We need a new product for the firms that assemble frameless glass solar modules. Their people carry the modules by hand between racks and test frames, and backs and glass both suffer. I want a floor-standing air balancer arm with a gripper. It carries the panel upright and one person steers it by two handles. The usual panel is 1,180 x 570 x 7 mm and about 12 kg, but the arm has to be good for 50 kg. Only the top 60 mm of the glass may be touched. Each machine serves one line with one panel type, and we'd build about 40 a year, each to a customer's order.

Panels stand with their top edge anywhere from 0.75 to 1.6 m above the floor. The arm should reach 1.6 m from its centre, all the way round and at all those heights, turn the panel through at least 270°, and follow the hand up and down at half a metre a second. Roof clearance is 4 m. The foot gets 500 x 500 mm. We may drill the floor, but the machine can't weigh over 400 kg. There's no power at these stations, only plant air at 5.5 to 7 bar.

Clamping and letting go must need both hands on the grips. If the air fails, the load stays up. If the glass breaks, the arm mustn't jump more than half a metre. When stopped, it should stay put against 50 N on either handle. Keep parts and labour under about €16,000 a machine. We have the usual jobbing shop: welding, lathes, mills, saws and a press brake. Local suppliers do casting, forging, laser work, moulding, plating, gear cutting, grinding and coating.

---

## What 50 kg at arm's length asks for

The arm's own weight matters as much as the panel. I estimate 39 kg for post and gripper, 16 kg for the swing arm, 12 kg for the head and 24 kg for the links. With 50 kg at the full 2.03 m reach, the slew joint carries about 2.33 kN·m of tilt. The elbow carries (50 + 39) × 9.81 × 0.85 + 16 × 9.81 × 0.425 ≈ 810 N·m.

The lift has to hold (50 + 67) × 9.81 × 1.15 + 24 × 9.81 × 0.575 = 1,455 N·m with the links level. Cylinders and yoke bring that to about 1,505 N·m.

## Getting the panel from rack to frame

| Choice | Taken | Weighed against it | Why that loses |
|---|---|---|---|
| Lift | Parallelogram, links 1,150 long | Carriage on a vertical mast | 50 kg at 1.6 m puts 2.6 kN on guides 0.3 m apart, top and bottom. At a friction of 0.1 that is 520 N, more than the load |
| Cylinders | Two, either side of the links | One of about 140 bore | In the middle it needs the upper link's space. Set 123 to one side, to clear the mast, it puts 0.77 kN·m of sideways bending on the lower link at 50 kg |
| Foot | 420 plate, eight M16 anchors | Ballast on a 500 foot | Load and post alone, 89 kg at 1.6 m, need 480 kg of machine over the foot's centre to stay upright |
| Grip | Two clamps on the top edge | One row of 50 mm suction cups | At 0.6 bar of vacuum and 0.5 friction each holds 59 N. A factor of two needs 17 cups, and the vacuum fades when the air fails |
| Structure | Welded steel tube and plate | Steel castings | Patterns for 40 machines a year don't fit the cost aim |

The parallelogram keeps the head upright, so the panel hangs plumb at every height. Links and swing arm stay high, though the swing arm comes down to about 1.8 m at the bottom of the lift, and a long post brings the gripper down. At that height the arm can meet a head, so foam wraps one of its lower edges as far as the swivel's caliper. It hangs 25 below the steel, 5 deeper than the hose and clips along the other edge. The heights add up from the glass: top edge at 1,224 with the links level, 1,223 up to the swing arm's middle, and 243 more to the lower pivot, which therefore stands at 2,690.

A swing of 30° each way moves the edge from 650 to 1,800. The head then tops out at 3,551.

## One pressure at every height

The cylinders hang on the mast's upper pivot, 240 above the lower one, and pull on a yoke welded to the lower link. Their lever is close to 240 × cos(lift angle), and the load's is 1,150 × cos(lift angle). One regulated pressure therefore balances the load throughout. The built geometry strays from this by 1.4% at the top and 1.0% at the bottom, which is under 20 N at the tool.

Bore 100 with a 20 rod gives 4.15 kN at 5.5 bar. Two give 2 × 4.15 × 240 = 1,992 N·m against 1,505, so 32% is in hand. Bore 90 would give 1,597 and leave 6%, too little for friction and full speed. The barrels are 104 outside and stand 103 from the links' middle, which clears the mast by 6.

Half a metre a second is 25°/s. The two cylinders then take 2 × 7,540 mm² × 105 mm/s, or 95 l/min under pressure, about 490 l/min of free air at the 4.2 bar that 50 kg needs. That calls for 10 mm tubes and a volume booster.

## Three joints pushed by hand

Slew, elbow and swivel have vertical axes, so gravity doesn't drive them. They need bearings and brakes but no motors, which serves the cost aim.

- **Slew:** two 6212 ball bearings 200 apart take 2,330 / 0.2 = 11.7 kN each. The spindle's 108 flange is welded under the mast plate with a 10 mm fillet, at about 36 MPa. Its 25 bore passes the supply hose. One buffered stop limits the turn to 331°, so the hose twists but never winds up.
- **Elbow:** two 32009 X tapered rollers, back to back, carry 7 kN. The load's moment turns round this spindle as the arm swings, so it is screwed on rather than welded. It turns 150° each way.
- **Swivel:** the same bearings and housing, with 310° between stops.
- **Link pivots:** two 30305 tapered rollers in each boss, shimmed to under 0.05 of end play.

The column is 200 square with an 8 wall. It leans less than 1 mrad under full tilt. A 120 tube of the same wall would lean five times as far, and free vertical joints run downhill.

The brakes grip 6 mm discs. At a friction of 0.4 and 6 bar, the elbow's gives 2 × 0.4 × 754 N × 0.1385 m = 84 N·m. The slew's has two pistons in tandem for 206 N·m.

## Holding glass by its top edge

Each clamp has two 50 bore cylinders at 4.5 bar: 2 × (793 − 60) = 1,466 N, with about 1.3 kN left at the pads after guide friction. If a 50 kg panel is gripped 60 off centre, the busier clamp needs a friction of only 314 / (2 × 1,300) = 0.12. The rubber pads end 41 below the edge. Acetal lips lie 0.7 behind them and widen the open mouth from 27 to 44. Their flat ends 55 below the edge, so glass that leans 21° in the open mouth touches them at 55 / cos 21° = 59, and glass that lies on their 30° slope touches no lower. A flat down to 67 would touch it at 70.

The moving jaw slides in bushes 80 long. A push at the pads, 100 below the pins, would lock them only above a friction of 80 / (2 × 100) = 0.40, so the bushes get PTFE liners.

## Air that thinks

With no power on site, all logic is pneumatic, built from bought valves, most of them in a box on the mast and the rest on the gripper and the lift cylinders. Both thumb rockers must be held to clamp or release. A toggle on the handle bar is the stop.

Losing air sets spring-applied rod locks: 2 × 5 kN against 1,505 / 0.24 = 6.3 kN. Hose-break valves guard the lift tubes. If glass breaks, the rising piston blows through a nozzle, and the back pressure sets the locks.

The 12 mm supply hose runs up inside column and spindle. A 16 mm bundle of seven 4 mm tubes follows the links to the gripper, with free loops at the joints.

## How the pieces are made

At 40 a year nothing earns a mould or a die. Flat shapes go to the laser and round ones to the lathe.

| Pieces | Material | Process and what it asks |
|---|---|---|
| Column, mast, head, links, swing arm, post | S355 tube | Sawn, notched or milled; pivot holes of mast and head bored after welding |
| Mast and head plates, flat flanges, yoke arms | S355 | Laser-cut; threads tapped after welding |
| Tool flange and adapter | S355 | Turned from bar |
| Base plate, gussets, ties | S235 | Laser-cut |
| Housings, link bosses | S355 | Turned from thick tube; seats finished after welding |
| Slew and swivel spindles | S355 | Turned; ground once welded |
| Elbow spindle | 42CrMo4 | Turned from heat-treated bar, ground |
| Brake discs | C45 | Laser-cut, ground, blackened |
| Pins, collars, sleeves, guide pins | C45 | Turned |
| Jaws; handle parts | 6061-T6 | Milled from plate; sawn or turned |
| Edge stops, lips | Acetal | Sawn, milled or drilled |
| Box and door; valve plate | DC01; galvanised DX51D | Laser-cut and folded; laser-cut flat |

Cylinders, calipers, valves, bearings, locknuts, grips and the swing arm's foam are bought.

## Putting it up, and getting back in

The pedestal is anchored first. The mast, with slew housing and bearings already on its spindle, is lowered in and bolted. Links, cylinders, head, swing arm and post follow. Shims centre each caliper on its disc. The gripper's frame and clamps are built on a bench and go on with four M8 screws and a dowel; probe, valves and handles follow. To take the gripper off later, the tube coupler has to come off first, as it stands under the front screws. The box comes last.

## Check against the brief

| Target | Verdict |
|---|---|
| 50 kg | Lifting met by calculation at 5.5 bar, with 30% in hand at the top of the lift. Strength isn't fully shown: the mast bears 130 MPa beside its lower window, against S355's yield of 355, but fatigue there and in the yoke's welds has to be worked out before release |
| 1.6 m reach all round | Met: 1.80 m at worst, at the ends of the lift and behind the slew stop |
| Top edge 0.75 to 1.6 m | Met: 0.65 to 1.80 m |
| Panel turns 270° | Met: 310° |
| 0.5 m/s | To be tested at 5.5 bar, where 50 kg leaves 5.5 − 4.2 = 1.3 bar to drive the air |
| 4 m roof | Met: 3.55 m |
| 500 foot, 400 kg | Met: 420, and about 312 kg estimated |
| Air only | Met: no electric part. The pressure ratings listed are all 8 bar or more against the plant's 7, but manifold, distributor blocks, pressure switch valves and fittings have none listed yet and need them before release |
| Top 60 mm of glass | Met: 41 in the grip, and 59 at most where leaning glass brushes the lips on the way in |
| Both hands to clamp and release | Met on the thumb rockers once the grip has latched. Missed by the clamp valve's hand override, kept for use after a breakage: with the toggle off it opens the jaws with one hand |
| Load stays up without air | To be tested. After a burst tube I expect a drop under 20 mm, then a slow creep until the lift locks |
| Jump under 0.5 m | To be tested; estimate 0.33 m |
| 50 N on a handle when stopped | To be tested; 64 N at the elbow at 5.25 bar and 0.4 friction. Missed once plant air has failed and the air in the calipers has leaked away |
| €16,000 | Not costed; served by welded tube, three undriven joints and bought valves. Parts and labour have to be priced and added up before release |
| 40 a year | Met: no piece needs its own mould, die or pattern, only jigs |

Trade-offs, the second still open:
- Another panel weight means resetting a regulator in the box, up a ladder.
- On release the panel bears about 160 N of the arm. Each customer has to be asked whether the glass's lower edge may take that on top of its own weight.
- Release is blocked in the last 6 mm of the cylinder stroke. That is 6 × 1,150 / 240 = 29 mm at the glass, with its edge below 0.68 m, so it stays under the 0.75 m asked for.

To be done next, as the model that follows has none of it yet. All four steps hold up its release.
1. Take the hand override off the clamp valve; after a breakage, a key-locked valve must let the two rockers open the jaws instead. How the rockers get air for that while the toggle is off and the lift locked has to be worked out.
2. The brakes are set by air from a 0.4 l reservoir. Once plant air fails, the three regulators' own bleed of up to 1.5 l/min can empty it in 0.4 × 5.25 / 1.5 = 1.4 minutes. The relay's non-return valve then keeps only the air in the calipers and their tubes, and a slow leak ends their hold, though the lift's locks don't depend on it. Fit calipers that close by spring and open by air, with springs sized for the 50 N, and turn the brake relay round, so that it gives them air only while the arm runs. At 5.25 bar a 40 bore pushes with 660 N, and the elbow's springs need 660 × 50 / 64 = 516 N before they are pressed open, so a larger bore and the room for it have to be worked out.
3. With the panel's edge at 1.6 m, the grips are at 1.85 to 1.94 m, a stretch for short people. Hang them lower, outside the jaws but still above the glass's edge, clear of its face and of the next panel in the rack, and work out the brakes' hold for the longer lever.
4. Guard the swivel's disc and caliper, which hang below the foam and come down to about 1.75 m, head height. The guard has to pass the caliper and leave the hose's loop free as the post turns. Pad the swing arm's other lower edge too, as a head that meets it from that side still strikes bare steel and clips. The foam there has to leave room for the hose.

design.py (build123d, millimetres) builds the pieces and their assembly, and ends with product, the parts list, where each made piece names the folder of its shop programs. Its other words: bodies: what moves as one, the first standing still; joins: how the copies of a body hold; joints: a tree, each at 0 in the pose drawn; stops: copies that meet at the end of a range; loops: pins that close a linkage; springs: their two ends; cables: drawn only; order: each copy with the way it comes from, and how far; show: about six seconds of the product at work; stands: false if it is held, hung or bolted down; mounted: what a wall, door or bench holds; carries: the load of its use; yearly: how many are made in a year; spec: the ratings, loads, sizes and flows of such a product; drives: what moves each axis; tools: tool points with their payload. Part 1 of 4:

FILE: design.py
"""Pedestal pneumatic balancer with an edge gripper for glass panels."""

from math import acos, asin, atan2, cos, degrees, hypot, radians, sin, sqrt, tan

from build123d import *


# ---------------------------------------------------------------- pose and ranges
SLEW, LIFT, ELBOW, TOOL_YAW = 174, 12, 128, -30
LIFT_SWING = 30  # each way from level
PAYLOAD, BAR, BAR_MOST, GRIP_BAR = 50, 6, 7, 4.5  # kg; working, highest and grip pressure

# ---------------------------------------------------------------- threads and fits
PITCH = {3: 0.5, 4: 0.7, 5: 0.8, 6: 1, 8: 1.25, 10: 1.5, 12: 1.75, 16: 2}
TAP_DRILL = {3: 2.5, 4: 3.3, 5: 4.2, 6: 5, 8: 6.8, 10: 8.5, 12: 10.2, 16: 14.5}
CLEAR = {3: 3.4, 4: 4.5, 5: 5.5, 6: 6.6, 8: 9, 10: 11, 12: 13.5, 16: 18}
CSK_D = 22.4  # ISO 10642 M10
FINE = 1.5  # pitch of rod ends, glands, air ports and the M45 locknuts
SLIDE, PRESS, WELD_GAP = 0.04, 0.05, 0.2
RING_PRESS, RING_SLIP = 0.02, 0.02  # outer rings are pressed in; inner rings slide on, and a nut or screw clamps them
M3_DEPTH, M4_DEPTH = 10, 9  # blind threads

# ---------------------------------------------------------------- pedestal
BASE_W, BASE_T, BASE_R, BASE_VENT, ANCHOR_STEP = 420, 20, 12, 40, 185
COLUMN_W, COLUMN_R, COLUMN_L = 200, 20, 2434
COLUMN_WALL = 8
GUSSET_T, GUSSET_H, GUSSET_FOOT, GUSSET_TOP, GUSSET_TOE = 10, 410, 95, 25, 12
COLUMN_FLANGE_D, COLUMN_FLANGE_T, FLANGE_PCD, FLANGE_BOLTS = 300, 18, 260, 8
FILTER_Z, FILTER_SCREWS = 1030, [(-45, 30), (45, 30)]  # above the base plate
INLET_Z, GROMMET_HOLE = 1180, 20
DISC_T, SLEW_DISC_D, DISC_D = 6, 380, 305

# ---------------------------------------------------------------- upright joints
SLEW_BEARING = (60, 110, 22)  # 6212
# Tapered rollers stand back to back; at rated load the elbow's carry 7 kN of a static 80, the pivots' 12 kN of 43. Screw or nut clamps cones, spacer and shims, not the rollers.
SETTING_SHIM = 1  # between spacer and cone: a pack of 0.9 to 1.75, chosen to leave under 0.05 of end play; only the cone comes off to change it
JOINT_BEARING, PIVOT_BEARING = (45, 75, 20, 20, 15.5), (25, 62, 18.25, 17, 15)  # 32009 X and 30305: bore, outside, width, cone, cup
SLEW_HOUSING_D, SLEW_HOUSING_BORE, SLEW_HEAD, SLEW_SUNK, SLEW_SPACER = 130, 98, (140, 6), 14, 178
HOUSING_FLANGE_D, HOUSING_FLANGE_T = 290, 15
SLEW_DISC_BORE = 144  # clears the weld under the housing's flange
SLEW_NUT, JOINT_NUT = (60, 80, 14, 2), (45, 64, 13, FINE)  # KMK 12 and KMK 9: thread, outside, width, pitch; each stands clear of its housing, for spanner and key
SLEW_SHOULDER_D, SLEW_SPIGOT_D, SLEW_BORE, SLEW_FLANGE = 72, 56, 25, (108, 18)  # the spindle's flange dips into the housing, to keep dirt out
HOUSING_D, CAP_H, CAP_PCD, CAP_SCREWS = 90, 17, 82.5, 6
HOUSING_BORE, BEARING_SUNK, JOINT_SPACER, JOINT_SPACER_D, CAP_ROOM, CAP_SPIGOT = 67, 2, 81, 52, (69, 14), 3
SHOULDER_D, SPIGOT_D, SPINDLE_BORE = 54, 40, 20
RELIEF_R, RELIEF_DEPTH, RELIEF_L, RELIEF_RAMP = 1.5, 0.5, 2, 2  # at a spindle's shoulder and between its seats
SPINDLE_FLANGE, SPINDLE_PILOT, SPINDLE_PCD, SPINDLE_SCREWS = (90, 12), (24, 6), 72, 8  # of the elbow spindle
SLEW_STACK = 2 * SLEW_BEARING[2] + SLEW_SPACER
JOINT_STACK = 2 * JOINT_BEARING[2] + JOINT_SPACER + SETTING_SHIM
SLEW_HOUSING_L = SLEW_SUNK + SLEW_STACK + BEARING_SUNK
HOUSING_L = JOINT_STACK + 2 * BEARING_SUNK
CALIPER_W, CALIPER_H, CALIPER_BACK, CALIPER_PAD_X = 48, 44, 29, -14  # x from the disc's rim
CALIPER_BOLTS = [(19, -13), (19, 13)]
BRAKE_BORE, BRAKE_GAP = 40, 1  # the gap is on each side of the disc
# A packer and shims, 0 to 6 in all, centre each caliper on its disc within 0.25; the weldments scatter by 2 each way.
CALIPER_SHIM, PACKER_T, LEAF_T, LEAVES = (20, 44), 2, 0.5, 2
FACED = 1  # off the seats of the elbow and swivel discs, after welding and square to the bearings
TANDEM_H, TANDEM_ROD_D = 10, 10  # the slew caliper's second piston
SLEW_STOP_R, SLEW_STOP_AT, SLEW_STOP_L, BUFFER_D, BUFFER_L = 125, 90, 48, 40, 32  # the brake arm meets a buffered peg behind the mast
BUMPER_D, ELBOW_PEG_R, SWIVEL_PEG_R, SWIVEL_PEG_AT = 28, 82, 93, 165
PEG_L = 70
PEG_D, PEG_RECESS, BUMPER_L, BUMPER_TOP = 22, 6, 58, 3  # a peg ends short in its lug, to leave room for the weld
ELBOW_LUG_W, SWIVEL_LUG_W, LUG_ROOT = 44, 35, 12  # the swivel's lug passes 4 inside its caliper

# ---------------------------------------------------------------- mast, links and head
MAST_W, MAST_R = 90, 12  # the mast is hot-finished tube to EN 10210; its inside corners of about R10 are drawn as R2
MAST_WALL, HEAD_WALL = 10, 5  # the mast bears 130 MPa beside its lower window at rated load
MAST_PLATE_D, MAST_PLATE_T, BRAKE_ARM_W, BRAKE_ARM_AT, BRAKE_ARM_END = 200, 20, 44, 135, 32
BRAKE_NECK_W, BRAKE_NECK_TO = 22, 152
LOW_PIVOT_Z, PIVOT_GAP, PIVOT_X, ABOVE_PIVOT = 2690, 240, 15, 42
WINDOW_W, WINDOW_H, WINDOW_R = 66, 126, 7
WINDOW_BEHIND = 16  # a window runs on behind the wall, through inside corners of up to R15
TIE_T, TIE_L = 4, 50
LINK_L, LINK_H, LINK_W, LINK_R = 1150, 75, 50, 8
LINK_WALL, LINK_CUT = 4, 10  # the tube ends short of each pivot
BOSS_D, BOSS_L, BOSS_BORE = 76, 64, 54
PIN_D, PIN_L, PIN_THREAD, PIN_SPACER_D = PIVOT_BEARING[0], 78, 22, 32
SPACER_RIB, SPACER_PLAY = (53.4, 8), 0.3  # the rib centres a pivot's spacer in its boss, and a dummy pin its shims, until the pin is in
COLLAR_D, COLLAR_FLANGE_D, COLLAR_FLANGE_T = 32, 38, 4
SHIM, PIN_SHORT = 0.5, 1  # shims are peeled to suit the tube; the pins end short, so that their screws clamp the inner rings
YOKE_X, YOKE_H, YOKE_W, YOKE_T, CYLINDER_Y = 715, 222, 36, 20, 103
YOKE_TUBE_D, YOKE_TUBE_WALL, YOKE_TUBE_L, YOKE_HOLE, YOKE_BOSS_D = 40, 6, 248, 40.2, 70
CLEVIS_L, CLEVIS_W, CLEVIS_H, CLEVIS_NOSE, CLEVIS_SLOT, CLEVIS_THROAT = 85, 40, 34, 16, 22, 25
CLEVIS_PIN_D, YOKE_BUSH_D, CLEVIS_THREAD, ROD_IN_CLEVIS = 16, 18, 29, 26
LIFT_BORE, LIFT_ROD_D, LIFT_BARREL_D, LIFT_ROD_L = 100, 20, 104, 508
BARREL_FROM, BARREL_TO, EYE_D, EYE_W, EYE_PLAY, LIFT_PORT_X = 30, 368, 44, 32, 0.2, 353
PISTON_L, EYE_BORE = 28, 30
LOCK_PORT_AT, BOTTOM_VALVE_AT = (220, 340), (255, 298)  # degrees round the barrel, and how far along it
BREATHER_X, BREATHER_L = -33, 22
BREATHER_THREAD, NOZZLE_D, NOZZLE_TAP = (10, 7), 5, (14, 13)  # the far barrel breathes through a nozzle with a side tap
BREAK_VALVE_AT, BREAK_VALVE_L, BREAK_THREAD = (102, 0, 36), 38, (14, 9)
SLEEVE_D, PIN_CAP_T, CLEVIS_R, CLEVIS_PIN_HEAD = 40, 9, 6, 22
CLIP_GROOVE = 1.35  # for DIN 6799 12
HEAD_PLATE_T, BRACKET_W, BRACKET_AT = 15, 54, 25  # the bracket is turned away from the links
HEAD_PLATE_W, HEAD_PLATE_R = 104, 22  # a ledge all round the tube for its fillet weld
LINK_CLIPS, LINK_TIES = [200, 430, 640, 900], [115, 170, 225]

# ---------------------------------------------------------------- swing arm and post (heights from the swing arm's middle)
SWING_L, SWING_DROP, SWING_CUT, SWING_CLIPS = 850, 243, 38.5, [190, 370, 550]
ARM_PAD, ARM_PAD_AT, ARM_PAD_FROM, ARM_PAD_L = (32, 55), (-24, -35), 60, 550  # section, its middle, and how it lies along the arm
ELBOW_DISC_Z, ELBOW_FLANGE_D, ELBOW_FLANGE_T, ELBOW_PCD, ELBOW_SCREWS = 83, 140, 11, 116, 6
ELBOW_SEAT_TO = 68  # the faced seat ends in the disc's gap, short of the peg
DISC_GAP, DISC_GAP_R = 24, 66  # half angle and root radius of the gap in the elbow disc
CALIPER_BLOCK, BLOCK_END, BLOCK_THREAD, SWIVEL_BRAKE_AT = (25, 150, 30), 25, 19, 147  # the block lies aslant under the swing arm
HUB_W, HUB_R, HUB_T, HUB_BOLTS, POST_FLANGE_T = 165, 15, 14, 130, 12
HUB_GAP, SWIVEL_DISC_BORE, POST_WALL = 2, 110, 4
POST_W, POST_R, POST_L, POST_TURN, POST_CLIPS = 75, 8, 841, 45, [90, 340, 590]
TOOL_D, TOOL_FLANGE_T, ADAPTER_T = 102, 20, 48
TOOL_PILOT, TOOL_BOLTS, TOOL_GRIP, TOOL_SINK_D, TOOL_THREAD, DOWEL_D, DOWEL_X = 30, (40, 72), 20, 14, 12, 8, 28

# ---------------------------------------------------------------- gripper (heights from the panel's top edge)
PANEL_W, PANEL_H, PANEL_T, PANEL_X = 1180, 570, 7, 58
FRAME_T, FRAME_TOP = 10, 206
FRAME_OUTLINE = [(124, 22), (133, 6), (298, 6), (298, 97), (134, 97), (130, 84), (117, 84), (35, 165), (35, FRAME_TOP)]
CLAMP_X, JAW_W, JAW_TOP, JAW_BOTTOM, JAW_R, FIXED_JAW_T = 215, 172, 99, -69, 3, 12
MOVING_JAW_T, JAW_OPENS, PAD_W, PAD_T, PAD_TOP, PAD_BOTTOM, PAD_BEVEL = 16, 20, 160, 5, -3, -41, 3
LEAD_H, LEAD_ANGLE, LIP_T = 15, 30, 4.3  # acetal lips widen the open mouth from 27 to 44, stay 0.7 behind the pads, and touch leaning glass no lower than 59
LIP_SCREWS, LIP_SINK_D, LIP_SUNK, LIP_THREAD = [(-55, -48), (55, -48)], 9.6, 0.32, 7.5  # ISO 10642 M4, sunk clear of the glass
CLAMP_D, CLAMP_L, CLAMP_STEP, CLAMP_Z, CLAMP_PCD = 72, 54, 88, 40, 60
CLAMP_BORE, CLAMP_ROD_D, CLAMP_PORT_Z = 50, 16, 7
GUIDE_D, GUIDE_L, GUIDE_SPIGOT_D, GUIDE_COLLAR, GUIDE_STEP, GUIDE_Z = 20, 110, 16, (26, 2), 130, 78
# The pads lie 100 from the guides: bushes 80 long would lock at a friction of 0.4, and their liners have 0.08.
BUSH_D, BUSH_HEAD_D, BUSH_L, LINER, GUIDE_THREAD, GUIDE_PLAY = 28, 32, 80, (23, 20), 20, 0.1
BAR_W, BAR_R, BAR_L, BAR_Z, BAR_SCREW_X = 30, 3, 306, 162, 22
ROD_D, HANDLE_X, STEM_D, STEM_L, STEM_TAIL, STEM_LEAN = 25, 277, 22, 216, 16, 30
ROD_SPIGOT_D, ROD_SPIGOT_L, ROD_SCREW, SADDLE, STEM_SPOT, STEM_THREAD = 20, 32, 18, 5, (15, 2.5), 24
GRIP_D, GRIP_L, THUMB_D, THUMB_H, STEM_RECESS = 32, 100, 31, 18, (10, 5)
ROCKER, ROCKER_STROKE = (20, 29), 3  # across and along
THUMB_SPIGOT, THUMB_FLAT, THUMB_SCREW_Z = (12.4, 16), 4.7, -8  # a set screw under the grip bears on the flat, so both rockers lie fore and aft
STEM_BORE, STEM_SLOT, STEM_SLOT_Z, SLEEVE_HOSE_D = (12.5, 120), (40, 10), 78, 9  # the thumb valve's tubes leave the stem under the grip
EDGE_STOP_X, EDGE_STOP_Z, EDGE_STOP = 50, 37, (24, 26, 50)
PROBE_D, PROBE_L, FOOT_W, FOOT_T, MAGNET_D, MAGNET_H = 6, 152, 54, 6, 22, 12
FOOT_L, FOOT_NOSE, FOOT_PIN, FOOT_PIN_X, FOOT_PIN_PLAY = 59, 10, (4, 40), 20, 0.3  # the foot spans the open mouth; two pins behind the frame keep it square
PROBE_DROP, PROBE_BUSH_D, PROBE_GUIDE, PROBE_SCREW_X = 12, 8, (28, 26, 12), 9
SPRING_WIRE, SPRING_D, SPRING_COILS, SPRING_FREE, SPRING_L = 0.7, 9, 14, 64, 35  # 8.6 N on the panel, 5 N with the probe down
SENSOR_AT, CHECK_AT, COUPLER_AT, SWITCH_X, BAR_VALVE_X = (34, 87), (117, 50), (0, 183), 88, 104

# ---------------------------------------------------------------- control box (x across, y up, z out from its back)
BOX_W, BOX_H, BOX_D, BOX_Z, SHEET_T, BEND_R, DOOR_RIM = 300, 460, 146, 2845, 1.5, 1.5, 14
BOX_LIP, DOOR_PLAY, DOOR_SCREWS, CLINCH_HOLE = 26, 0.5, (220, 432), 8.75
BOX_PAD, BOX_PAD_Y, BOX_SCREW_X = (64, 40, 15), [-130, 60], 18
GLANDS, GLAND_D = [(-42, 190), (42, 190), (0, 158)], 25
BOX_PLUGS, PLUG_HOLE = (200, 390), 8  # the box's wall-mounting holes
SUPPLY_Y, BRAKE_TUBE_X, NOZZLE_TUBE_AT, SMALL_HOLE = -208, -75, (48, 150), 10
PLATE_W, PLATE_H, PLATE_T, PLATE_Y, PLATE_NOTCH, STANDOFF_H = 270, 390, 2, 7, (136, 68), 12
STANDOFFS = [(x, y) for x in (-84, 84) for y in (-174, 190)]
REGULATORS_AT = [(-90, 45), (0, 45), (90, 45)]  # empty balance, loaded balance, grip
SELECTOR_AT, BOOSTER_AT, SET_DOWN_AT, SIGNALS_AT = (-85, -35), (5, -45), (-5, -100), (0, 6)
GUARD_AT, RELAY_AT, INTERLOCK_AT, LOST_AT = (-90, -100), (-85, -68), (102, 168), (102, 136)
AND_AT, MEMORY_AT, OVERSPEED_AT, LIFT_GUARD_AT = (-102, 168), (-104, 6), (104, 9), (-48, -170)
ORS_AT, START_VALVES_AT = [(-113, -168), (-102, 136)], [(-113, -135), (40, -170)]  # for the latch and for the locks; latch and run valve
MANIFOLD_AT, RESERVOIR_AT, VALVE_SCREW_X = (-20, -135), (98, -85), 10
CLIP_Z, CLIP_Y, BUNDLE_D = 10, 17, 16

# ---------------------------------------------------------------- sizes that follow
COLUMN_TOP = BASE_T + COLUMN_L
SLEW_DISC_Z = COLUMN_TOP + COLUMN_FLANGE_T + DISC_T / 2
HOUSING_FLANGE_Z = SLEW_DISC_Z + DISC_T / 2
SLEW_HOUSING_TOP = HOUSING_FLANGE_Z + HOUSING_FLANGE_T + SLEW_HEAD[1]
CALIPER_SEAT = CALIPER_H / 2 + PACKER_T + LEAVES * LEAF_T
MAST_PLATE_Z = SLEW_DISC_Z + CALIPER_SEAT + TANDEM_H
MAST_Z = MAST_PLATE_Z + MAST_PLATE_T
MAST_L = LOW_PIVOT_Z + PIVOT_GAP + ABOVE_PIVOT - MAST_Z
SUPPLY_Z = BOX_Z + SUPPLY_Y - MAST_Z
SLEW_NECK = MAST_PLATE_Z - SLEW_HOUSING_TOP + SLEW_SUNK
HEAD_PLATE_Z = ELBOW_DISC_Z + CALIPER_SEAT
HEAD_PIVOT_Z = SWING_DROP - HEAD_PLATE_Z - HEAD_PLATE_T
HEAD_L = HEAD_PIVOT_Z + PIVOT_GAP + ABOVE_PIVOT
ELBOW_NECK = HEAD_PLATE_Z - SPINDLE_FLANGE[1] - ELBOW_DISC_Z + BEARING_SUNK
SWIVEL_NECK = HUB_GAP + BEARING_SUNK
SWIVEL_DISC_Z = -(LINK_H / 2 + CALIPER_BLOCK[2] + CALIPER_SEAT)
SWIVEL_FACE = SWIVEL_DISC_Z + DISC_T / 2 + HUB_T + HUB_GAP
HUB_PILOT_D = SWIVEL_DISC_BORE - 2 * WELD_GAP
PIVOT_FACE = MAST_W / 2 + SHIM
SLEEVE_STEP, SLEEVE_END = (CYLINDER_Y + side * (EYE_W / 2 + EYE_PLAY) for side in (-1, 1))
CYLINDER_PIN_L = 2 * (SLEEVE_END - PIN_SHORT)
CONE_GAP = BOSS_L - 2 * PIVOT_BEARING[3]
PIVOT_SPACER_L = CONE_GAP - SETTING_SHIM
JAW_FACE = PANEL_T / 2 + PAD_T
FRAME_BACK = JAW_FACE - FRAME_T
LEAD_SLOPE = tan(radians(LEAD_ANGLE))
STEM_TOP = STEM_L - STEM_TAIL
FRAME_BOTTOM = FRAME_OUTLINE[0][1]
CLAMP_ROD_OUT = 2 * JAW_FACE + FIXED_JAW_T
ROD_L = HANDLE_X - BAR_L / 2 - STEM_D / 2 + SADDLE
PROBE_Y = -JAW_FACE - PROBE_GUIDE[1] / 2
MAGNET_Z = SENSOR_AT[1] - MAGNET_H / 2
SPRING_Z = MAGNET_Z + MAGNET_H
PROBE_GUIDE_Z = [MAGNET_Z - PROBE_DROP - PROBE_GUIDE[2] / 2, SPRING_Z + SPRING_L + PROBE_GUIDE[2] / 2]
FOOT_PINS = [(side * FOOT_PIN_X, FOOT_PIN[0] / 2 + FOOT_PIN_PLAY - FRAME_BACK - PROBE_Y) for side in (-1, 1)]
UP = (Align.CENTER, Align.CENTER, Align.MIN)
DOWN = (Align.CENTER, Align.CENTER, Align.MAX)


def polar(radius, angle):
    return radius * cos(radians(angle)), radius * sin(radians(angle))


def circle_of(diameter, count, start=0):
    return [polar(diameter / 2, start + 360 * k / count) for k in range(count)]


def corners_of(width, height):
    return [(x * width / 2, y * height / 2) for x in (-1, 1) for y in (-1, 1)]


def caliper_bolts(disc_d, angle):
    """Where a caliper's two bolts stand, seen from the disc's axis."""
    return [tuple(Vector(disc_d / 2 + x, y).rotate(Axis.Z, angle))[:2] for x, y in CALIPER_BOLTS]


def cylinder_line(lift):
    """From the cylinder's eye to the yoke's pin, along and across the links."""
    return YOKE_X - PIVOT_GAP * sin(radians(lift)), YOKE_H - PIVOT_GAP * cos(radians(lift))


ROD_TIP = CLEVIS_NOSE - CLEVIS_L + ROD_IN_CLEVIS
CHAMBER_FROM = hypot(*cylinder_line(LIFT_SWING)) + ROD_TIP - LIFT_ROD_L
CHAMBER_TO = hypot(*cylinder_line(-LIFT_SWING)) + ROD_TIP - LIFT_ROD_L + PISTON_L
ANCHORS = [(x, y) for x in (-ANCHOR_STEP, 0, ANCHOR_STEP) for y in (-ANCHOR_STEP, 0, ANCHOR_STEP) if x or y]
SPINDLE_HOLES = circle_of(SPINDLE_PCD, SPINDLE_SCREWS, 180 / SPINDLE_SCREWS)
FLANGE_HOLES = circle_of(FLANGE_PCD, FLANGE_BOLTS, 180 / FLANGE_BOLTS)
CLAMP_AXES = [(x * CLAMP_STEP / 2, CLAMP_Z) for x in (-1, 1)]
CLAMP_BOLTS = [(x + u, z + v) for x, z in CLAMP_AXES for u, v in circle_of(CLAMP_PCD, 4, 45)]
GUIDE_AXES = [(x * GUIDE_STEP / 2, GUIDE_Z) for x in (-1, 1)]
BAR_SCREWS = [(x * BAR_SCREW_X, BAR_Z) for x in (-1, 1)]
EDGE_STOP_BOLTS = [(x * EDGE_STOP_X, EDGE_STOP_Z) for x in (-1, 1)]
FRAME_M4 = ([(x * PROBE_SCREW_X, z) for z in PROBE_GUIDE_Z for x in (-1, 1)]
            + [(x + u * VALVE_SCREW_X, z) for x, z in (SENSOR_AT, COUPLER_AT) for u in (-1, 1)]
            + [(x * CHECK_AT[0], CHECK_AT[1] + v * VALVE_SCREW_X) for x in (-1, 1) for v in (-1, 1)])
SWITCH_SCREWS = [x * SWITCH_X + u * VALVE_SCREW_X for x in (-1, 1) for u in (-1, 1)]
BAR_VALVE_SCREWS = [(x * BAR_VALVE_X, u * 7) for x in (-1, 1) for u in (-1, 1)]
VALVE_SCREWS = [(x + u * VALVE_SCREW_X, y) for u in (-1, 1)
                for x, y in (*REGULATORS_AT, *ORS_AT, *START_VALVES_AT, AND_AT, MEMORY_AT, OVERSPEED_AT, LIFT_GUARD_AT, SELECTOR_AT, BOOSTER_AT, SET_DOWN_AT, SIGNALS_AT,
                             GUARD_AT, RELAY_AT, INTERLOCK_AT, LOST_AT, MANIFOLD_AT, RESERVOIR_AT)]
SMALL_HOLES = [(BRAKE_TUBE_X, SUPPLY_Y), NOZZLE_TUBE_AT]
BOX_SCREWS = [(x * BOX_SCREW_X, y) for y in BOX_PAD_Y for x in (-1, 1)]


def on_both_clamps(points):
    return [(side * CLAMP_X + x, z) for side in (-1, 1) for x, z in points]


# ================================================================ sketches and cutters
def half_section(*corners, rounded=()):
    """Half the section of a turned piece, through (diameter, z); a third number chamfers that corner. rounded: (diameter, z, radius)."""
    with BuildSketch(Plane.XZ) as section:
        with BuildLine():
            Polyline([(d / 2, z) for d, z, *_ in corners], close=True)
        make_face()
        for d, z, *size in corners:
            if size:
                chamfer(section.vertices().sort_by_distance((d / 2, z, 0))[0], size[0])
        for d, z, radius in rounded:
            fillet(section.vertices().sort_by_distance((d / 2, z, 0))[0], radius)
    return section.sketch


def box_section(plane, width, height, wall, radius):
    with BuildSketch(plane) as section:
        RectangleRounded(width, height, radius)
        RectangleRounded(width - 2 * wall, height - 2 * wall, radius - wall, mode=Mode.SUBTRACT)
    return section.sketch


def tray_section(plane, width, depth, lip=0):
    """A sheet bent to a U, with lips turned in if any."""
    with BuildSketch(plane) as section:
        high = depth if lip else depth + 10
        with Locations((0, high / 2)):
            RectangleRounded(width, high, BEND_R + SHEET_T)
            RectangleRounded(width - 2 * SHEET_T, high - 2 * SHEET_T, BEND_R, mode=Mode.SUBTRACT)
        with Locations((0, depth - 2 * SHEET_T if lip else depth)):
            Rectangle(width - 2 * lip, 20, align=(Align.CENTER, Align.MIN), mode=Mode.SUBTRACT)
    return section.sketch


def drill_depth(size, depth):
    """A blind thread is drilled three pitches deeper."""
    return depth + round(3 * PITCH[size])


def tapped(size, depth):
    """Cutter for a blind tapped hole that goes down from z = 0."""
    core, deep = TAP_DRILL[size], drill_depth(size, depth)
    with BuildPart() as cutter:
        revolve(half_section((0, 0), (size, 0), (size, -depth), (core, -depth), (core, -deep), (0, -deep - core / 2 / tan(radians(59)))), Axis.Z)
    return cutter.part


def facing(origin, z_dir):
    return Location(Plane(origin, z_dir=z_dir))


# ================================================================ pedestal
def make_base_plate():
    with BuildPart() as plate:
        with BuildSketch():
            RectangleRounded(BASE_W, BASE_W, BASE_R)
            Circle(BASE_VENT / 2, mode=Mode.SUBTRACT)  # drains the column
            with Locations(*ANCHORS):
                Circle(CLEAR[16] / 2, mode=Mode.SUBTRACT)
        extrude(amount=BASE_T)
    return plate.part


def make_column():
    with BuildPart() as column:
        extrude(box_section(Plane.XY, COLUMN_W, COLUMN_W, COLUMN_WALL, COLUMN_R), COLUMN_L)
        with BuildSketch(Plane.YZ.offset(-COLUMN_W / 2)):
            with Locations((0, INLET_Z)):
                Circle(GROMMET_HOLE / 2)
            with Locations(*[(y, FILTER_Z + z) for y, z in FILTER_SCREWS]):
                Circle(8 / 2)
        extrude(amount=COLUMN_WALL, mode=Mode.SUBTRACT)
    return column.part


def make_gusset():
    with BuildPart() as gusset:
        with BuildSketch():
            Polygon((GUSSET_TOE, 0), (GUSSET_FOOT, 0), (GUSSET_FOOT, GUSSET_TOE), (GUSSET_TOP, GUSSET_H), (0, GUSSET_H), (0, GUSSET_TOE), align=None)
        extrude(amount=GUSSET_T)
    return gusset.part


def flange_ring(outside, bore, holes=(), hole_d=0):
    with BuildSketch() as ring:
        Circle(outside / 2)
        Circle(bore / 2, mode=Mode.SUBTRACT)
        if holes:
            with Locations(*holes):
                Circle(hole_d / 2, mode=Mode.SUBTRACT)
    return ring.sketch


def make_column_flange():
    with BuildPart() as flange:
        extrude(flange_ring(COLUMN_FLANGE_D, SLEW_HOUSING_D + 2 * WELD_GAP, FLANGE_HOLES, CLEAR[12]), COLUMN_FLANGE_T)
    return flange.part


def make_slew_disc():
    with BuildPart() as disc:
        extrude(flange_ring(SLEW_DISC_D, SLEW_DISC_BORE, FLANGE_HOLES, CLEAR[12]), DISC_T)
    return disc.part


# ================================================================ bearing housings and spindles (z runs from the spindle's root to its nut)
def seats(outside, bore, length, first, second):
    """The corners of a housing's bore, from its far end back: a seat and a shoulder for each outer ring."""
    seat = outside - RING_PRESS
    return [(seat, length, 0.8), (seat, length - second), (bore, length - second), (bore, first), (seat, first), (seat, 0, 0.8)]


def make_slew_housing():
    """Its head bears on the flange, with a fillet weld above the flange and one below."""
    (head_d, head_h), (_, outside, width) = SLEW_HEAD, SLEW_BEARING
    with BuildPart() as housing:
        revolve(half_section((head_d, 0, 1), (head_d, head_h), (SLEW_HOUSING_D, head_h), (SLEW_HOUSING_D, SLEW_HOUSING_L, 1),
                             *seats(outside, SLEW_HOUSING_BORE, SLEW_HOUSING_L, SLEW_SUNK + width, BEARING_SUNK + width)), Axis.Z)
    return housing.part


def make_housing_flange():
    with BuildPart() as flange:
        extrude(flange_ring(HOUSING_FLANGE_D, SLEW_HOUSING_D + 2 * WELD_GAP, FLANGE_HOLES, 12), HOUSING_FLANGE_T)
        with Locations(polar(SLEW_STOP_R, SLEW_STOP_AT)):
            Hole((PEG_D + WELD_GAP) / 2)
    return flange.part


def make_joint_housing():
    deep = BEARING_SUNK + JOINT_BEARING[2]
    with BuildPart() as housing:
        revolve(half_section((HOUSING_D, 0, 1), (HOUSING_D, HOUSING_L, 0.5), *seats(JOINT_BEARING[1], HOUSING_BORE, HOUSING_L, deep, deep)), Axis.Z)
        with Locations((0, 0, HOUSING_L)), PolarLocations(CAP_PCD / 2, CAP_SCREWS):
            add(tapped(3, M3_DEPTH), mode=Mode.SUBTRACT)
    return housing.part


def spacer(shaft, outside, length, *rib):
    bore = shaft + SPACER_PLAY
    with BuildPart() as ring:
        revolve(half_section((bore, 0, 0.8), (outside, 0, 0.3), *rib, (outside, length, 0.3), (bore, length, 0.8)), Axis.Z)
    return ring.part


def make_slew_inner_spacer():
    return spacer(SLEW_BEARING[0], SLEW_SHOULDER_D, SLEW_SPACER)


def make_inner_spacer():
    return spacer(JOINT_BEARING[0], JOINT_SPACER_D, JOINT_SPACER)


def make_housing_cap():
    """Covers the locknut."""
    (room_d, room_h), spigot = CAP_ROOM, JOINT_BEARING[1] - 0.2
    with BuildPart() as cap:
        revolve(half_section((0, room_h), (room_d, room_h), (room_d, -CAP_SPIGOT), (spigot, -CAP_SPIGOT, 0.8), (spigot, 0), (HOUSING_D, 0), (HOUSING_D, CAP_H, 0.5), (0, CAP_H)), Axis.Z)
        with PolarLocations(CAP_PCD / 2, CAP_SCREWS):
            Hole(CLEAR[3] / 2)
    return cap.part


def spindle_section(nut, stack, width, bore, root, rounded=()):
    """z = 0 is the shoulder for the first bearing; root: the corners up to there."""
    d, _, nut_w, pitch = nut
    seat, waist, run_out, end = d - RING_SLIP, d - 2 * RELIEF_DEPTH, d - 1.5 * pitch, stack + nut_w + 2
    return half_section(*root, (waist, 0), (waist, RELIEF_L), (seat, RELIEF_L + RELIEF_RAMP), (seat, width), (waist, width + RELIEF_RAMP), (waist, stack - width - RELIEF_RAMP),
                        (seat, stack - width), (seat, stack - 1), (run_out, stack - 1), (run_out, stack + 3), (d, stack + 3), (d, end, pitch), (bore, end, 1) if bore else (0, end),
                        rounded=[(waist, 0, RELIEF_R), *rounded])


def welded_spindle(nut, stack, width, bore, shoulder_d, neck, spigot_d, spigot_l, flange=None):
    """The spigot stands through its plate, for a fillet weld; a flange bears on the plate's other side."""
    foot, spigot = -neck - spigot_l, spigot_d - WELD_GAP
    root, rounded = [(shoulder_d, -neck)], []
    if flange:
        flange_d, face = flange[0], flange[1] - neck
        root, rounded = [(flange_d, -neck), (flange_d, face, 0.5), (shoulder_d, face)], [(shoulder_d, face, RELIEF_R)]
    with BuildPart() as shaft:
        revolve(spindle_section(nut, stack, width, bore, [(bore, foot, 1), (spigot, foot, 1), (spigot, -neck), *root, (shoulder_d, 0, 0.5)], rounded), Axis.Z)
    return shaft.part


def make_slew_spindle():
    """A 10 mm fillet weld round its flange takes the arm's 2,330 N m at 36 MPa, and a 50 kg pick at 15; it lies open to view above the housing. The spigot's weld backs it up."""
    return welded_spindle(SLEW_NUT, SLEW_STACK, SLEW_BEARING[2], SLEW_BORE, SLEW_SHOULDER_D, SLEW_NECK, SLEW_SPIGOT_D, MAST_PLATE_T + 6, SLEW_FLANGE)


def make_swivel_spindle():
    return welded_spindle(JOINT_NUT, JOINT_STACK, JOINT_BEARING[2], SPINDLE_BORE, SHOULDER_D, SWIVEL_NECK, SPIGOT_D, HUB_T + DISC_T + 8)


def make_elbow_spindle():
    """Solid, and screwed on, so that no weld takes the 805 N m that turn round it: 96 MPa in the relief, 5.7 kN on a screw."""
    (flange_d, flange_t), (pilot_d, pilot_l) = SPINDLE_FLANGE, SPINDLE_PILOT
    face, pilot = -ELBOW_NECK - flange_t, pilot_d - SLIDE
    root = [(0, face - pilot_l), (pilot, face - pilot_l, 1), (pilot, face), (flange_d, face, 0.5), (flange_d, -ELBOW_NECK, 0.5), (SHOULDER_D, -ELBOW_NECK), (SHOULDER_D, 0, 0.5)]
    with BuildPart() as shaft:
        revolve(spindle_section(JOINT_NUT, JOINT_STACK, JOINT_BEARING[2], 0, root, [(SHOULDER_D, -ELBOW_NECK, RELIEF_R)]), Axis.Z)
        with Locations(*SPINDLE_HOLES):
            Hole(CLEAR[8] / 2)
    return shaft.part


def peg(length):
    with BuildPart() as rod:
        revolve(half_section((0, 0), (PEG_D, 0, 1), (PEG_D, length, 1), (0, length)), Axis.Z)
    return rod.part


def make_slew_stop():
    return peg(SLEW_STOP_L)


def make_stop_peg():
    return peg(PEG_L)


# ================================================================ mast and head
def make_mast_plate():
    """Its arm carries the slew caliper, and the arm's neck meets the buffer."""
    head = SLEW_DISC_D / 2 + BRAKE_ARM_END - BRAKE_NECK_TO
    with BuildPart() as plate:
        with BuildSketch() as outline:
            Circle(MAST_PLATE_D / 2)
            with Locations(polar(BRAKE_NECK_TO / 2 + 1, BRAKE_ARM_AT)):
                Rectangle(BRAKE_NECK_TO, BRAKE_NECK_W, rotation=BRAKE_ARM_AT)
            fillet(outline.vertices().filter_by(lambda v: abs(hypot(v.X, v.Y) - MAST_PLATE_D / 2) < 0.01 and v.X < 0), 10)
            with Locations(polar(BRAKE_NECK_TO + head / 2, BRAKE_ARM_AT)):
                RectangleRounded(head, BRAKE_ARM_W, 5, rotation=BRAKE_ARM_AT)
            fillet(outline.vertices().filter_by(lambda v: abs(hypot(v.X, v.Y) - hypot(BRAKE_NECK_TO, BRAKE_NECK_W / 2)) < 0.01), 5)
            Circle(SLEW_SPIGOT_D / 2, mode=Mode.SUBTRACT)
        extrude(amount=MAST_PLATE_T)
        with Locations(*caliper_bolts(SLEW_DISC_D, BRAKE_ARM_AT)):
            Hole(8 / 2)
    return plate.part


def pivot_tube(length, wall, low_pivot, supply=None):
    """Square tube with two windows for the links in its +x wall; the upper one is open to the top."""
    with BuildPart() as tube:
        extrude(box_section(Plane.XY, MAST_W, MAST_W, wall, MAST_R), length)
        with BuildSketch(Plane.YZ.offset(MAST_W / 2)):
            with Locations((0, low_pivot), (0, low_pivot + PIVOT_GAP)):
                RectangleRounded(WINDOW_W, WINDOW_H, WINDOW_R)
        extrude(amount=-wall - WINDOW_BEHIND, mode=Mode.SUBTRACT)
        with Locations(Plane.XZ), Locations((PIVOT_X, low_pivot), (PIVOT_X, low_pivot + PIVOT_GAP)):
            Hole(COLLAR_D / 2)
        if supply:
            with Locations(facing((-MAST_W / 2, 0, supply), (-1, 0, 0))):
                Hole(GROMMET_HOLE / 2, wall + 1)
    return tube.part


def make_mast_tube():
    return pivot_tube(MAST_L, MAST_WALL, LOW_PIVOT_Z - MAST_Z, SUPPLY_Z)


def make_head_tube():
    return pivot_tube(HEAD_L, HEAD_WALL, HEAD_PIVOT_Z)


def make_top_tie():
    """Closes the tube's top as far as the upper link allows."""
    half = MAST_W / 2 - 2
    with BuildPart() as tie:
        with BuildSketch() as outline:
            with Locations((TIE_L / 2 - half, 0)):
                Rectangle(TIE_L, 2 * half)
            fillet(outline.vertices().group_by(Axis.X)[0], MAST_R - 2)
        extrude(amount=TIE_T)
    return tie.part


def make_box_pad():
    with BuildPart() as pad:
        Box(*BOX_PAD, align=UP)
        with GridLocations(2 * BOX_SCREW_X, 0, 2, 1):
            Hole(8 / 2)
    return pad.part


def make_head_plate():
    """Its bracket carries the elbow caliper and is the stop for the elbow's peg."""
    with BuildPart() as plate:
        with BuildSketch():
            RectangleRounded(HEAD_PLATE_W, HEAD_PLATE_W, HEAD_PLATE_R)
            reach = DISC_D / 2 + BRAKE_ARM_END
            with Locations(polar(reach / 2, BRACKET_AT)):
                RectangleRounded(reach, BRACKET_W, 5, rotation=BRACKET_AT)
        extrude(amount=HEAD_PLATE_T)
        Hole(SPINDLE_PILOT[0] / 2)
        with Locations(*caliper_bolts(DISC_D, BRACKET_AT), *SPINDLE_HOLES):
            Hole(8 / 2)
    return plate.part


# ================================================================ parallelogram
def link_tube(lower):
    with BuildPart() as tube:
        extrude(box_section(Plane.YZ.offset(LINK_CUT), LINK_W, LINK_H, LINK_WALL, LINK_R), LINK_L - 2 * LINK_CUT)
        with Locations(Plane.XZ), Locations((0, 0), (LINK_L, 0)):
            Cylinder(BOSS_D / 2, 2 * LINK_W, mode=Mode.SUBTRACT)
        if lower:
            with Locations(Plane.XZ), Locations((YOKE_X, 0)):
                Hole(YOKE_HOLE / 2)
            with Locations(*[facing((x, 0, -LINK_H / 2), (0, 0, -1)) for x in LINK_CLIPS]):
                Hole(4 / 2, LINK_WALL + 1)
    return tube.part


def make_lower_link():
    return link_tube(True)


def make_upper_link():
    return link_tube(False)


def make_link_boss():
    seat, width, end = PIVOT_BEARING[1] - RING_PRESS, PIVOT_BEARING[2], BOSS_L / 2
    with BuildPart() as boss:
        revolve(half_section((BOSS_D, -end, 0.5), (BOSS_D, end, 0.5), (seat, end, 0.8), (seat, end - width), (BOSS_BORE, end - width),
                             (BOSS_BORE, width - end), (seat, width - end), (seat, -end, 0.8)), Axis.Z)
    return boss.part


def pin(length):
    """Slides through both cones, and into a collar or sleeve at each end."""
    end, d = length / 2, PIN_D - RING_SLIP
    with BuildPart() as shaft:
        revolve(half_section((0, -end), (d, -end, 1), (d, end, 1), (0, end)), Axis.Z)
        with Locations(facing((0, 0, end), (0, 0, 1)), facing((0, 0, -end), (0, 0, -1))):
            add(tapped(10, PIN_THREAD), mode=Mode.SUBTRACT)
    return shaft.part


def make_pivot_pin():
    return pin(PIN_L)


def make_cylinder_pin():
    return pin(CYLINDER_PIN_L)


def make_pivot_spacer():
    rib_d, rib_w = SPACER_RIB
    low, high = ((PIVOT_SPACER_L + side * rib_w) / 2 for side in (-1, 1))
    return spacer(PIN_D, PIN_SPACER_D, PIVOT_SPACER_L, (PIN_SPACER_D, low), (rib_d, low, 0.8), (rib_d, high, 0.8), (PIN_SPACER_D, high))


def make_pivot_collar():
    """z = 0 lies on the shim; the nose clamps the bearing's inner ring."""
    nose, floor, body = BOSS_L / 2 - PIVOT_FACE, PIN_L / 2 + PIN_SHORT - PIVOT_FACE, COLLAR_D - SLIDE
    with BuildPart() as collar:
        revolve(half_section((0, floor), (PIN_D, floor), (PIN_D, nose, 0.5), (body, nose, 0.5), (body, 0), (COLLAR_FLANGE_D, 0),
                             (COLLAR_FLANGE_D, COLLAR_FLANGE_T, 1), (0, COLLAR_FLANGE_T)), Axis.Z)
        with Locations((0, 0, COLLAR_FLANGE_T)):
            CounterSinkHole(CLEAR[10] / 2, CSK_D / 2, counter_sink_angle=90)
    return collar.part


def make_cylinder_sleeve():
    """The cylinder's eye swings on its journal; the cap clamps it against the bearing's inner ring."""
    nose, step, end, body, journal = BOSS_L / 2 - PIVOT_FACE, SLEEVE_STEP - PIVOT_FACE, SLEEVE_END - PIVOT_FACE, COLLAR_D - SLIDE, EYE_BORE - SLIDE
    with BuildPart() as sleeve:
        revolve(half_section((PIN_D, nose, 0.5), (body, nose, 0.5), (body, 0), (SLEEVE_D, 0), (SLEEVE_D, step, 1),
                             (journal, step), (journal, end, 0.5), (PIN_D, end, 0.5)), Axis.Z)
    return sleeve.part


def make_pin_cap():
    with BuildPart() as cap:
        revolve(half_section((0, 0), (SLEEVE_D, 0), (SLEEVE_D, PIN_CAP_T, 1), (0, PIN_CAP_T)), Axis.Z)
        with Locations((0, 0, PIN_CAP_T)):
            CounterSinkHole(CLEAR[10] / 2, CSK_D / 2, counter_sink_angle=90)
    return cap.part


def make_yoke_tube():
    with BuildPart() as tube:
        Cylinder(YOKE_TUBE_D / 2, YOKE_TUBE_L)
        Hole(YOKE_TUBE_D / 2 - YOKE_TUBE_WALL)
    return tube.part


def make_yoke_arm():
    with BuildPart() as arm:
        with BuildSketch() as outline:
            with Locations((0, YOKE_H / 2)):
                SlotCenterToCenter(YOKE_H, YOKE_W, rotation=90)
            Circle(YOKE_BOSS_D / 2)
            fillet(outline.vertices().filter_by(lambda v: 10 < v.Y < YOKE_BOSS_D), 30)
            Circle(YOKE_HOLE / 2, mode=Mode.SUBTRACT)
        extrude(amount=YOKE_T)
        with Locations((0, YOKE_H)):
            Hole(YOKE_BUSH_D / 2)
    return arm.part


def make_clevis():
    """The pin lies along z through the origin; the rod screws in from -x."""
    back = CLEVIS_NOSE - CLEVIS_L
    with BuildPart() as clevis:
        with BuildSketch() as outline:
            with Locations((back + CLEVIS_L / 2, 0)):
                Rectangle(CLEVIS_L, CLEVIS_H)
            fillet(outline.vertices().group_by(Axis.X)[-1], CLEVIS_R)
        extrude(amount=CLEVIS_W / 2, both=True)
        with BuildSketch(Plane.XZ):
            with Locations((CLEVIS_L / 2 - CLEVIS_THROAT, 0)):
                RectangleRounded(CLEVIS_L, CLEVIS_SLOT, 2)
        extrude(amount=CLEVIS_H, both=True, mode=Mode.SUBTRACT)
        Hole(CLEVIS_PIN_D / 2)
        with Locations(facing((back, 0, 0), (-1, 0, 0))):
            add(tapped(16, CLEVIS_THREAD), mode=Mode.SUBTRACT)
    return clevis.part


def make_clevis_pin():
    d, groove = CLEVIS_PIN_D - SLIDE, -CLEVIS_W - 0.2
    with BuildPart() as shaft:
        revolve(half_section((0, 3), (CLEVIS_PIN_HEAD, 3, 0.5), (CLEVIS_PIN_HEAD, 0), (d, 0), (d, groove), (12, groove), (12, groove - CLIP_GROOVE),
                             (d, groove - CLIP_GROOVE), (d, groove - 5, 0.8), (0, groove - 5)), Axis.Z)
    return shaft.part


# ================================================================ swing arm and post
def make_swing_tube():
    with BuildPart() as tube:
        extrude(box_section(Plane.YZ.offset(SWING_CUT), LINK_W, LINK_H, LINK_WALL, LINK_R), SWING_L - 2 * SWING_CUT)
        with Locations((0, 0), (SWING_L, 0)):
            Cylinder(HOUSING_D / 2, 2 * LINK_H, mode=Mode.SUBTRACT)
        with Locations(*[facing((x, 0, -LINK_H / 2), (0, 0, -1)) for x in SWING_CLIPS]):
            Hole(4 / 2, LINK_WALL + 1)
    return tube.part


def peg_lug(radius, angle, width):
    """A round-ended lug for a peg that stands at radius and angle."""
    with BuildSketch() as lug:
        SlotCenterPoint(polar(radius - LUG_ROOT / 2, angle), polar(radius, angle), width)
    return lug.sketch


def make_elbow_flange():
    with BuildPart() as flange:
        extrude(flange_ring(ELBOW_FLANGE_D, HOUSING_D + 2 * WELD_GAP, circle_of(ELBOW_PCD, ELBOW_SCREWS, 30), 8), ELBOW_FLANGE_T + FACED)
        extrude(peg_lug(ELBOW_PEG_R, 0, ELBOW_LUG_W), ELBOW_FLANGE_T + FACED)
        with Locations((ELBOW_SEAT_TO, 0, ELBOW_FLANGE_T)):
            Box(2 * ELBOW_FLANGE_D, 2 * ELBOW_FLANGE_D, FACED, align=(Align.MAX, Align.CENTER, Align.MIN), mode=Mode.SUBTRACT)
        with Locations((ELBOW_PEG_R, 0)):
            Hole((PEG_D + WELD_GAP) / 2)
    return flange.part


def make_elbow_disc():
    """The gap lies where the caliper never comes; the stop peg stands in its middle."""
    with BuildPart() as disc:
        with BuildSketch() as outline:
            add(flange_ring(DISC_D, HOUSING_D + 2 * WELD_GAP, circle_of(ELBOW_PCD, ELBOW_SCREWS, 30), CLEAR[8]))
            Polygon(polar(DISC_GAP_R / cos(radians(DISC_GAP)), -DISC_GAP), polar(DISC_D, -DISC_GAP), polar(DISC_D, DISC_GAP),
                    polar(DISC_GAP_R / cos(radians(DISC_GAP)), DISC_GAP), align=None, mode=Mode.SUBTRACT)
            fillet(outline.vertices().filter_by(lambda v: DISC_GAP_R - 1 < v.X and abs(v.Y) > 1), 6)
        extrude(amount=DISC_T)
    return disc.part


def make_caliper_block():
    with BuildPart() as block:
        with Locations((0, -BLOCK_END)):
            Box(*CALIPER_BLOCK, align=(Align.CENTER, Align.MIN, Align.MIN))
        with Locations(*[facing((0, y, 0), (0, 0, -1)) for _, y in CALIPER_BOLTS]):
            add(tapped(8, BLOCK_THREAD), mode=Mode.SUBTRACT)
    return block.part

def shim_plate(thickness):
    with BuildPart() as shim:
        with BuildSketch():
            RectangleRounded(*CALIPER_SHIM, 2)
            with Locations(*[(0, y) for _, y in CALIPER_BOLTS]):
                Circle(CLEAR[8] / 2, mode=Mode.SUBTRACT)
        extrude(amount=thickness)
    return shim.part


def make_caliper_packer():
    return shim_plate(PACKER_T)


def make_caliper_shim():
    return shim_plate(LEAF_T)


def square_flange(bore, hole_d):
    with BuildSketch() as flange:
        RectangleRounded(HUB_W, HUB_W, HUB_R)
        Circle(bore / 2, mode=Mode.SUBTRACT)
        with GridLocations(HUB_BOLTS, HUB_BOLTS, 2, 2):
            Circle(hole_d / 2, mode=Mode.SUBTRACT)
    return flange.sketch


def make_swivel_hub():
    """The facing leaves a pilot for the disc."""
    with BuildPart() as hub:
        extrude(square_flange(SPIGOT_D, 12), HUB_T)
        extrude(flange_ring(HUB_PILOT_D, SPIGOT_D), -FACED)
        extrude(peg_lug(SWIVEL_PEG_R, SWIVEL_PEG_AT, SWIVEL_LUG_W), HUB_T)
        with Locations(polar(SWIVEL_PEG_R, SWIVEL_PEG_AT)):
            Hole((PEG_D + WELD_GAP) / 2)
    return hub.part


def make_swivel_disc():
    with BuildPart() as disc:
        extrude(flange_ring(DISC_D, SWIVEL_DISC_BORE, corners_of(HUB_BOLTS, HUB_BOLTS), CLEAR[12]), DISC_T)
    return disc.part


def make_post_flange():
    with BuildPart() as flange:
        extrude(square_flange(SPIGOT_D + WELD_GAP, CLEAR[12]), POST_FLANGE_T)
    return flange.part


def make_post_tube():
    with BuildPart() as tube:
        extrude(box_section(Plane.XY, POST_W, POST_W, POST_WALL, POST_R), POST_L)
        with Locations(*[facing((-POST_W / 2, 0, z), (-1, 0, 0)) for z in POST_CLIPS]):
            Hole(4 / 2, POST_WALL + 1)
    return tube.part


def make_tool_flange():
    with BuildPart() as flange:
        revolve(half_section((TOOL_PILOT, 0, 0.8), (TOOL_D, 0, 2), (TOOL_D, TOOL_FLANGE_T), (TOOL_PILOT, TOOL_FLANGE_T)), Axis.Z)
        with Locations(*[facing((x, y, 0), (0, 0, -1)) for x, y in corners_of(*TOOL_BOLTS)]):
            add(tapped(8, TOOL_THREAD), mode=Mode.SUBTRACT)
        with Locations((DOWEL_X, 0)):
            Hole((DOWEL_D + SLIDE) / 2)
    return flange.part


# ================================================================ gripper (plates lie with y up and z toward the front)
def make_tool_adapter():
    pilot = TOOL_PILOT - SLIDE
    with BuildPart() as adapter:
        revolve(half_section((0, 0), (TOOL_D, 0, 1), (TOOL_D, ADAPTER_T, 2), (pilot, ADAPTER_T), (pilot, ADAPTER_T + 6, 1), (0, ADAPTER_T + 6)), Axis.Z)
        with Locations(*[facing((x, y, 0), (0, 0, -1)) for x, y in corners_of(*TOOL_BOLTS)]):
            CounterBoreHole(CLEAR[8] / 2, TOOL_SINK_D / 2, ADAPTER_T - TOOL_GRIP)
        with Locations((DOWEL_X, 0)):
            Hole(DOWEL_D / 2)
    return adapter.part


def make_gripper_frame():
    with BuildPart() as frame:
        with BuildSketch() as outline:
            Polygon(*FRAME_OUTLINE, *[(-x, z) for x, z in reversed(FRAME_OUTLINE)], align=None)
            fillet(outline.vertices().filter_by(lambda v: v.Y < FRAME_TOP - 1), 5)
        extrude(amount=FRAME_T)
        for points, d in ((on_both_clamps(CLAMP_AXES), CLAMP_ROD_D + 2), (on_both_clamps(GUIDE_AXES), GUIDE_SPIGOT_D), (on_both_clamps(CLAMP_BOLTS), 5),
                          (BAR_SCREWS + EDGE_STOP_BOLTS, CLEAR[8]), (FRAME_M4, CLEAR[4])):
            with Locations(*points):
                Hole(d / 2)
    return frame.part


def jaw_outline():
    with BuildSketch() as outline:
        with Locations((0, (JAW_TOP + JAW_BOTTOM) / 2)):
            RectangleRounded(JAW_W, JAW_TOP - JAW_BOTTOM, JAW_R)
    return outline.sketch


def lead_in(face, into):
    """What the bevel takes off a jaw's lower edge; the metal lies above its face (into = 1) or below it."""
    with BuildSketch(Plane.YZ) as corner:
        Polygon((JAW_BOTTOM + LEAD_H, face), (JAW_BOTTOM, face), (JAW_BOTTOM, face + into * LEAD_H * LEAD_SLOPE), align=None)
    return corner.sketch


def make_fixed_jaw():
    with BuildPart() as jaw:
        extrude(jaw_outline(), FIXED_JAW_T)
        extrude(lead_in(0, 1), JAW_W, both=True, mode=Mode.SUBTRACT)
        with Locations(*CLAMP_AXES):
            Hole((CLAMP_ROD_D + 2) / 2)
        with Locations(*CLAMP_BOLTS):
            Hole(CLEAR[5] / 2)
        with Locations(*[(x, z, FIXED_JAW_T) for x, z in GUIDE_AXES]):
            CounterSinkHole(CLEAR[10] / 2, CSK_D / 2, counter_sink_angle=90)
        with Locations(*[facing((x, z, 0), (0, 0, -1)) for x, z in LIP_SCREWS]):
            add(tapped(4, LIP_THREAD), mode=Mode.SUBTRACT)
    return jaw.part


def make_moving_jaw():
    with BuildPart() as jaw:
        extrude(jaw_outline(), MOVING_JAW_T)
        extrude(lead_in(MOVING_JAW_T, -1), JAW_W, both=True, mode=Mode.SUBTRACT)
        with Locations(*CLAMP_AXES):
            Hole(CLEAR[8] / 2)
        with Locations(*GUIDE_AXES):
            Hole(BUSH_D / 2)
        with Locations(*[(x, z, MOVING_JAW_T) for x, z in LIP_SCREWS]):
            add(tapped(4, LIP_THREAD), mode=Mode.SUBTRACT)
    return jaw.part


# Sections of pad and lip: height, and how far out from the jaw's face
PAD_SECTION = [(PAD_TOP, 0), (PAD_TOP, PAD_T), (PAD_BOTTOM + PAD_BEVEL, PAD_T), (PAD_BOTTOM, PAD_T - PAD_BEVEL * LEAD_SLOPE), (PAD_BOTTOM, 0)]
LIP_SECTION = [(PAD_BOTTOM, 0), (PAD_BOTTOM, LIP_T), (JAW_BOTTOM + LEAD_H - LIP_T * tan(radians(LEAD_ANGLE / 2)), LIP_T),
               (JAW_BOTTOM, LIP_T / cos(radians(LEAD_ANGLE)) - LEAD_H * LEAD_SLOPE), (JAW_BOTTOM, -LEAD_H * LEAD_SLOPE), (JAW_BOTTOM + LEAD_H, 0)]


def make_jaw_pad():
    with BuildPart() as pad:
        with BuildSketch(Plane.YZ):
            Polygon(*PAD_SECTION, align=None)
        extrude(amount=PAD_W / 2, both=True)
    return pad.part


def make_jaw_lip():
    with BuildPart() as lip:
        with BuildSketch(Plane.YZ):
            Polygon(*LIP_SECTION, align=None)
        extrude(amount=PAD_W / 2, both=True)
        with Locations(*[(x, z, LIP_T) for x, z in LIP_SCREWS]):
            CounterSinkHole(CLEAR[4] / 2, LIP_SINK_D / 2, counter_sink_angle=90)
    return lip.part


def make_guide_pin():
    (collar_d, collar_t), spigot, d, foot = GUIDE_COLLAR, GUIDE_SPIGOT_D - SLIDE, GUIDE_D - GUIDE_PLAY, 1 - FRAME_T
    with BuildPart() as shaft:
        revolve(half_section((0, foot), (spigot, foot, 0.5), (spigot, 0), (collar_d, 0), (collar_d, collar_t, 0.5), (d, collar_t), (d, GUIDE_L, 1), (0, GUIDE_L)), Axis.Z)
        with Locations(facing((0, 0, foot), (0, 0, -1))):
            add(tapped(10, GUIDE_THREAD), mode=Mode.SUBTRACT)
    return shaft.part


def make_guide_bush():
    """Takes a liner at each end."""
    seat, bore = BUSH_D + PRESS, LINER[0]
    with BuildPart() as bush:
        revolve(half_section((bore, 0, 0.5), (seat, 0, 0.5), (seat, MOVING_JAW_T), (BUSH_HEAD_D, MOVING_JAW_T), (BUSH_HEAD_D, BUSH_L, 1), (bore, BUSH_L, 0.5)), Axis.Z)
    return bush.part


def make_handle_bar():
    half = BAR_W / 2
    with BuildPart() as bar:
        with BuildSketch(Plane.YZ):
            RectangleRounded(BAR_W, BAR_W, BAR_R)
        extrude(amount=BAR_L / 2, both=True)
        for side in (-1, 1):
            with Locations(facing((side * BAR_L / 2, 0, 0), (side, 0, 0))):
                add(socket_cutter(), mode=Mode.SUBTRACT)
            with Locations((side * (BAR_L / 2 - ROD_SCREW), 0, half)):
                Hole(CLEAR[8] / 2, half)
            with Locations(facing((side * BAR_SCREW_X, 0, 0), (0, -1, 0))):
                Hole(8 / 2)
        with Locations(*[(x, 0, half) for x in SWITCH_SCREWS], *[facing((x, y, -half), (0, 0, -1)) for x, y in BAR_VALVE_SCREWS]):
            add(tapped(4, M4_DEPTH), mode=Mode.SUBTRACT)
    return bar.part


def socket_cutter():
    """A reamed socket for a handle rod, with the drill's point behind it."""
    deep, core = ROD_SPIGOT_L + 2, ROD_SPIGOT_D - 0.3
    with BuildPart() as cutter:
        revolve(half_section((0, 0), (ROD_SPIGOT_D, 0), (ROD_SPIGOT_D, -deep), (0, -deep - core / 2 / tan(radians(59)))), Axis.Z)
    return cutter.part
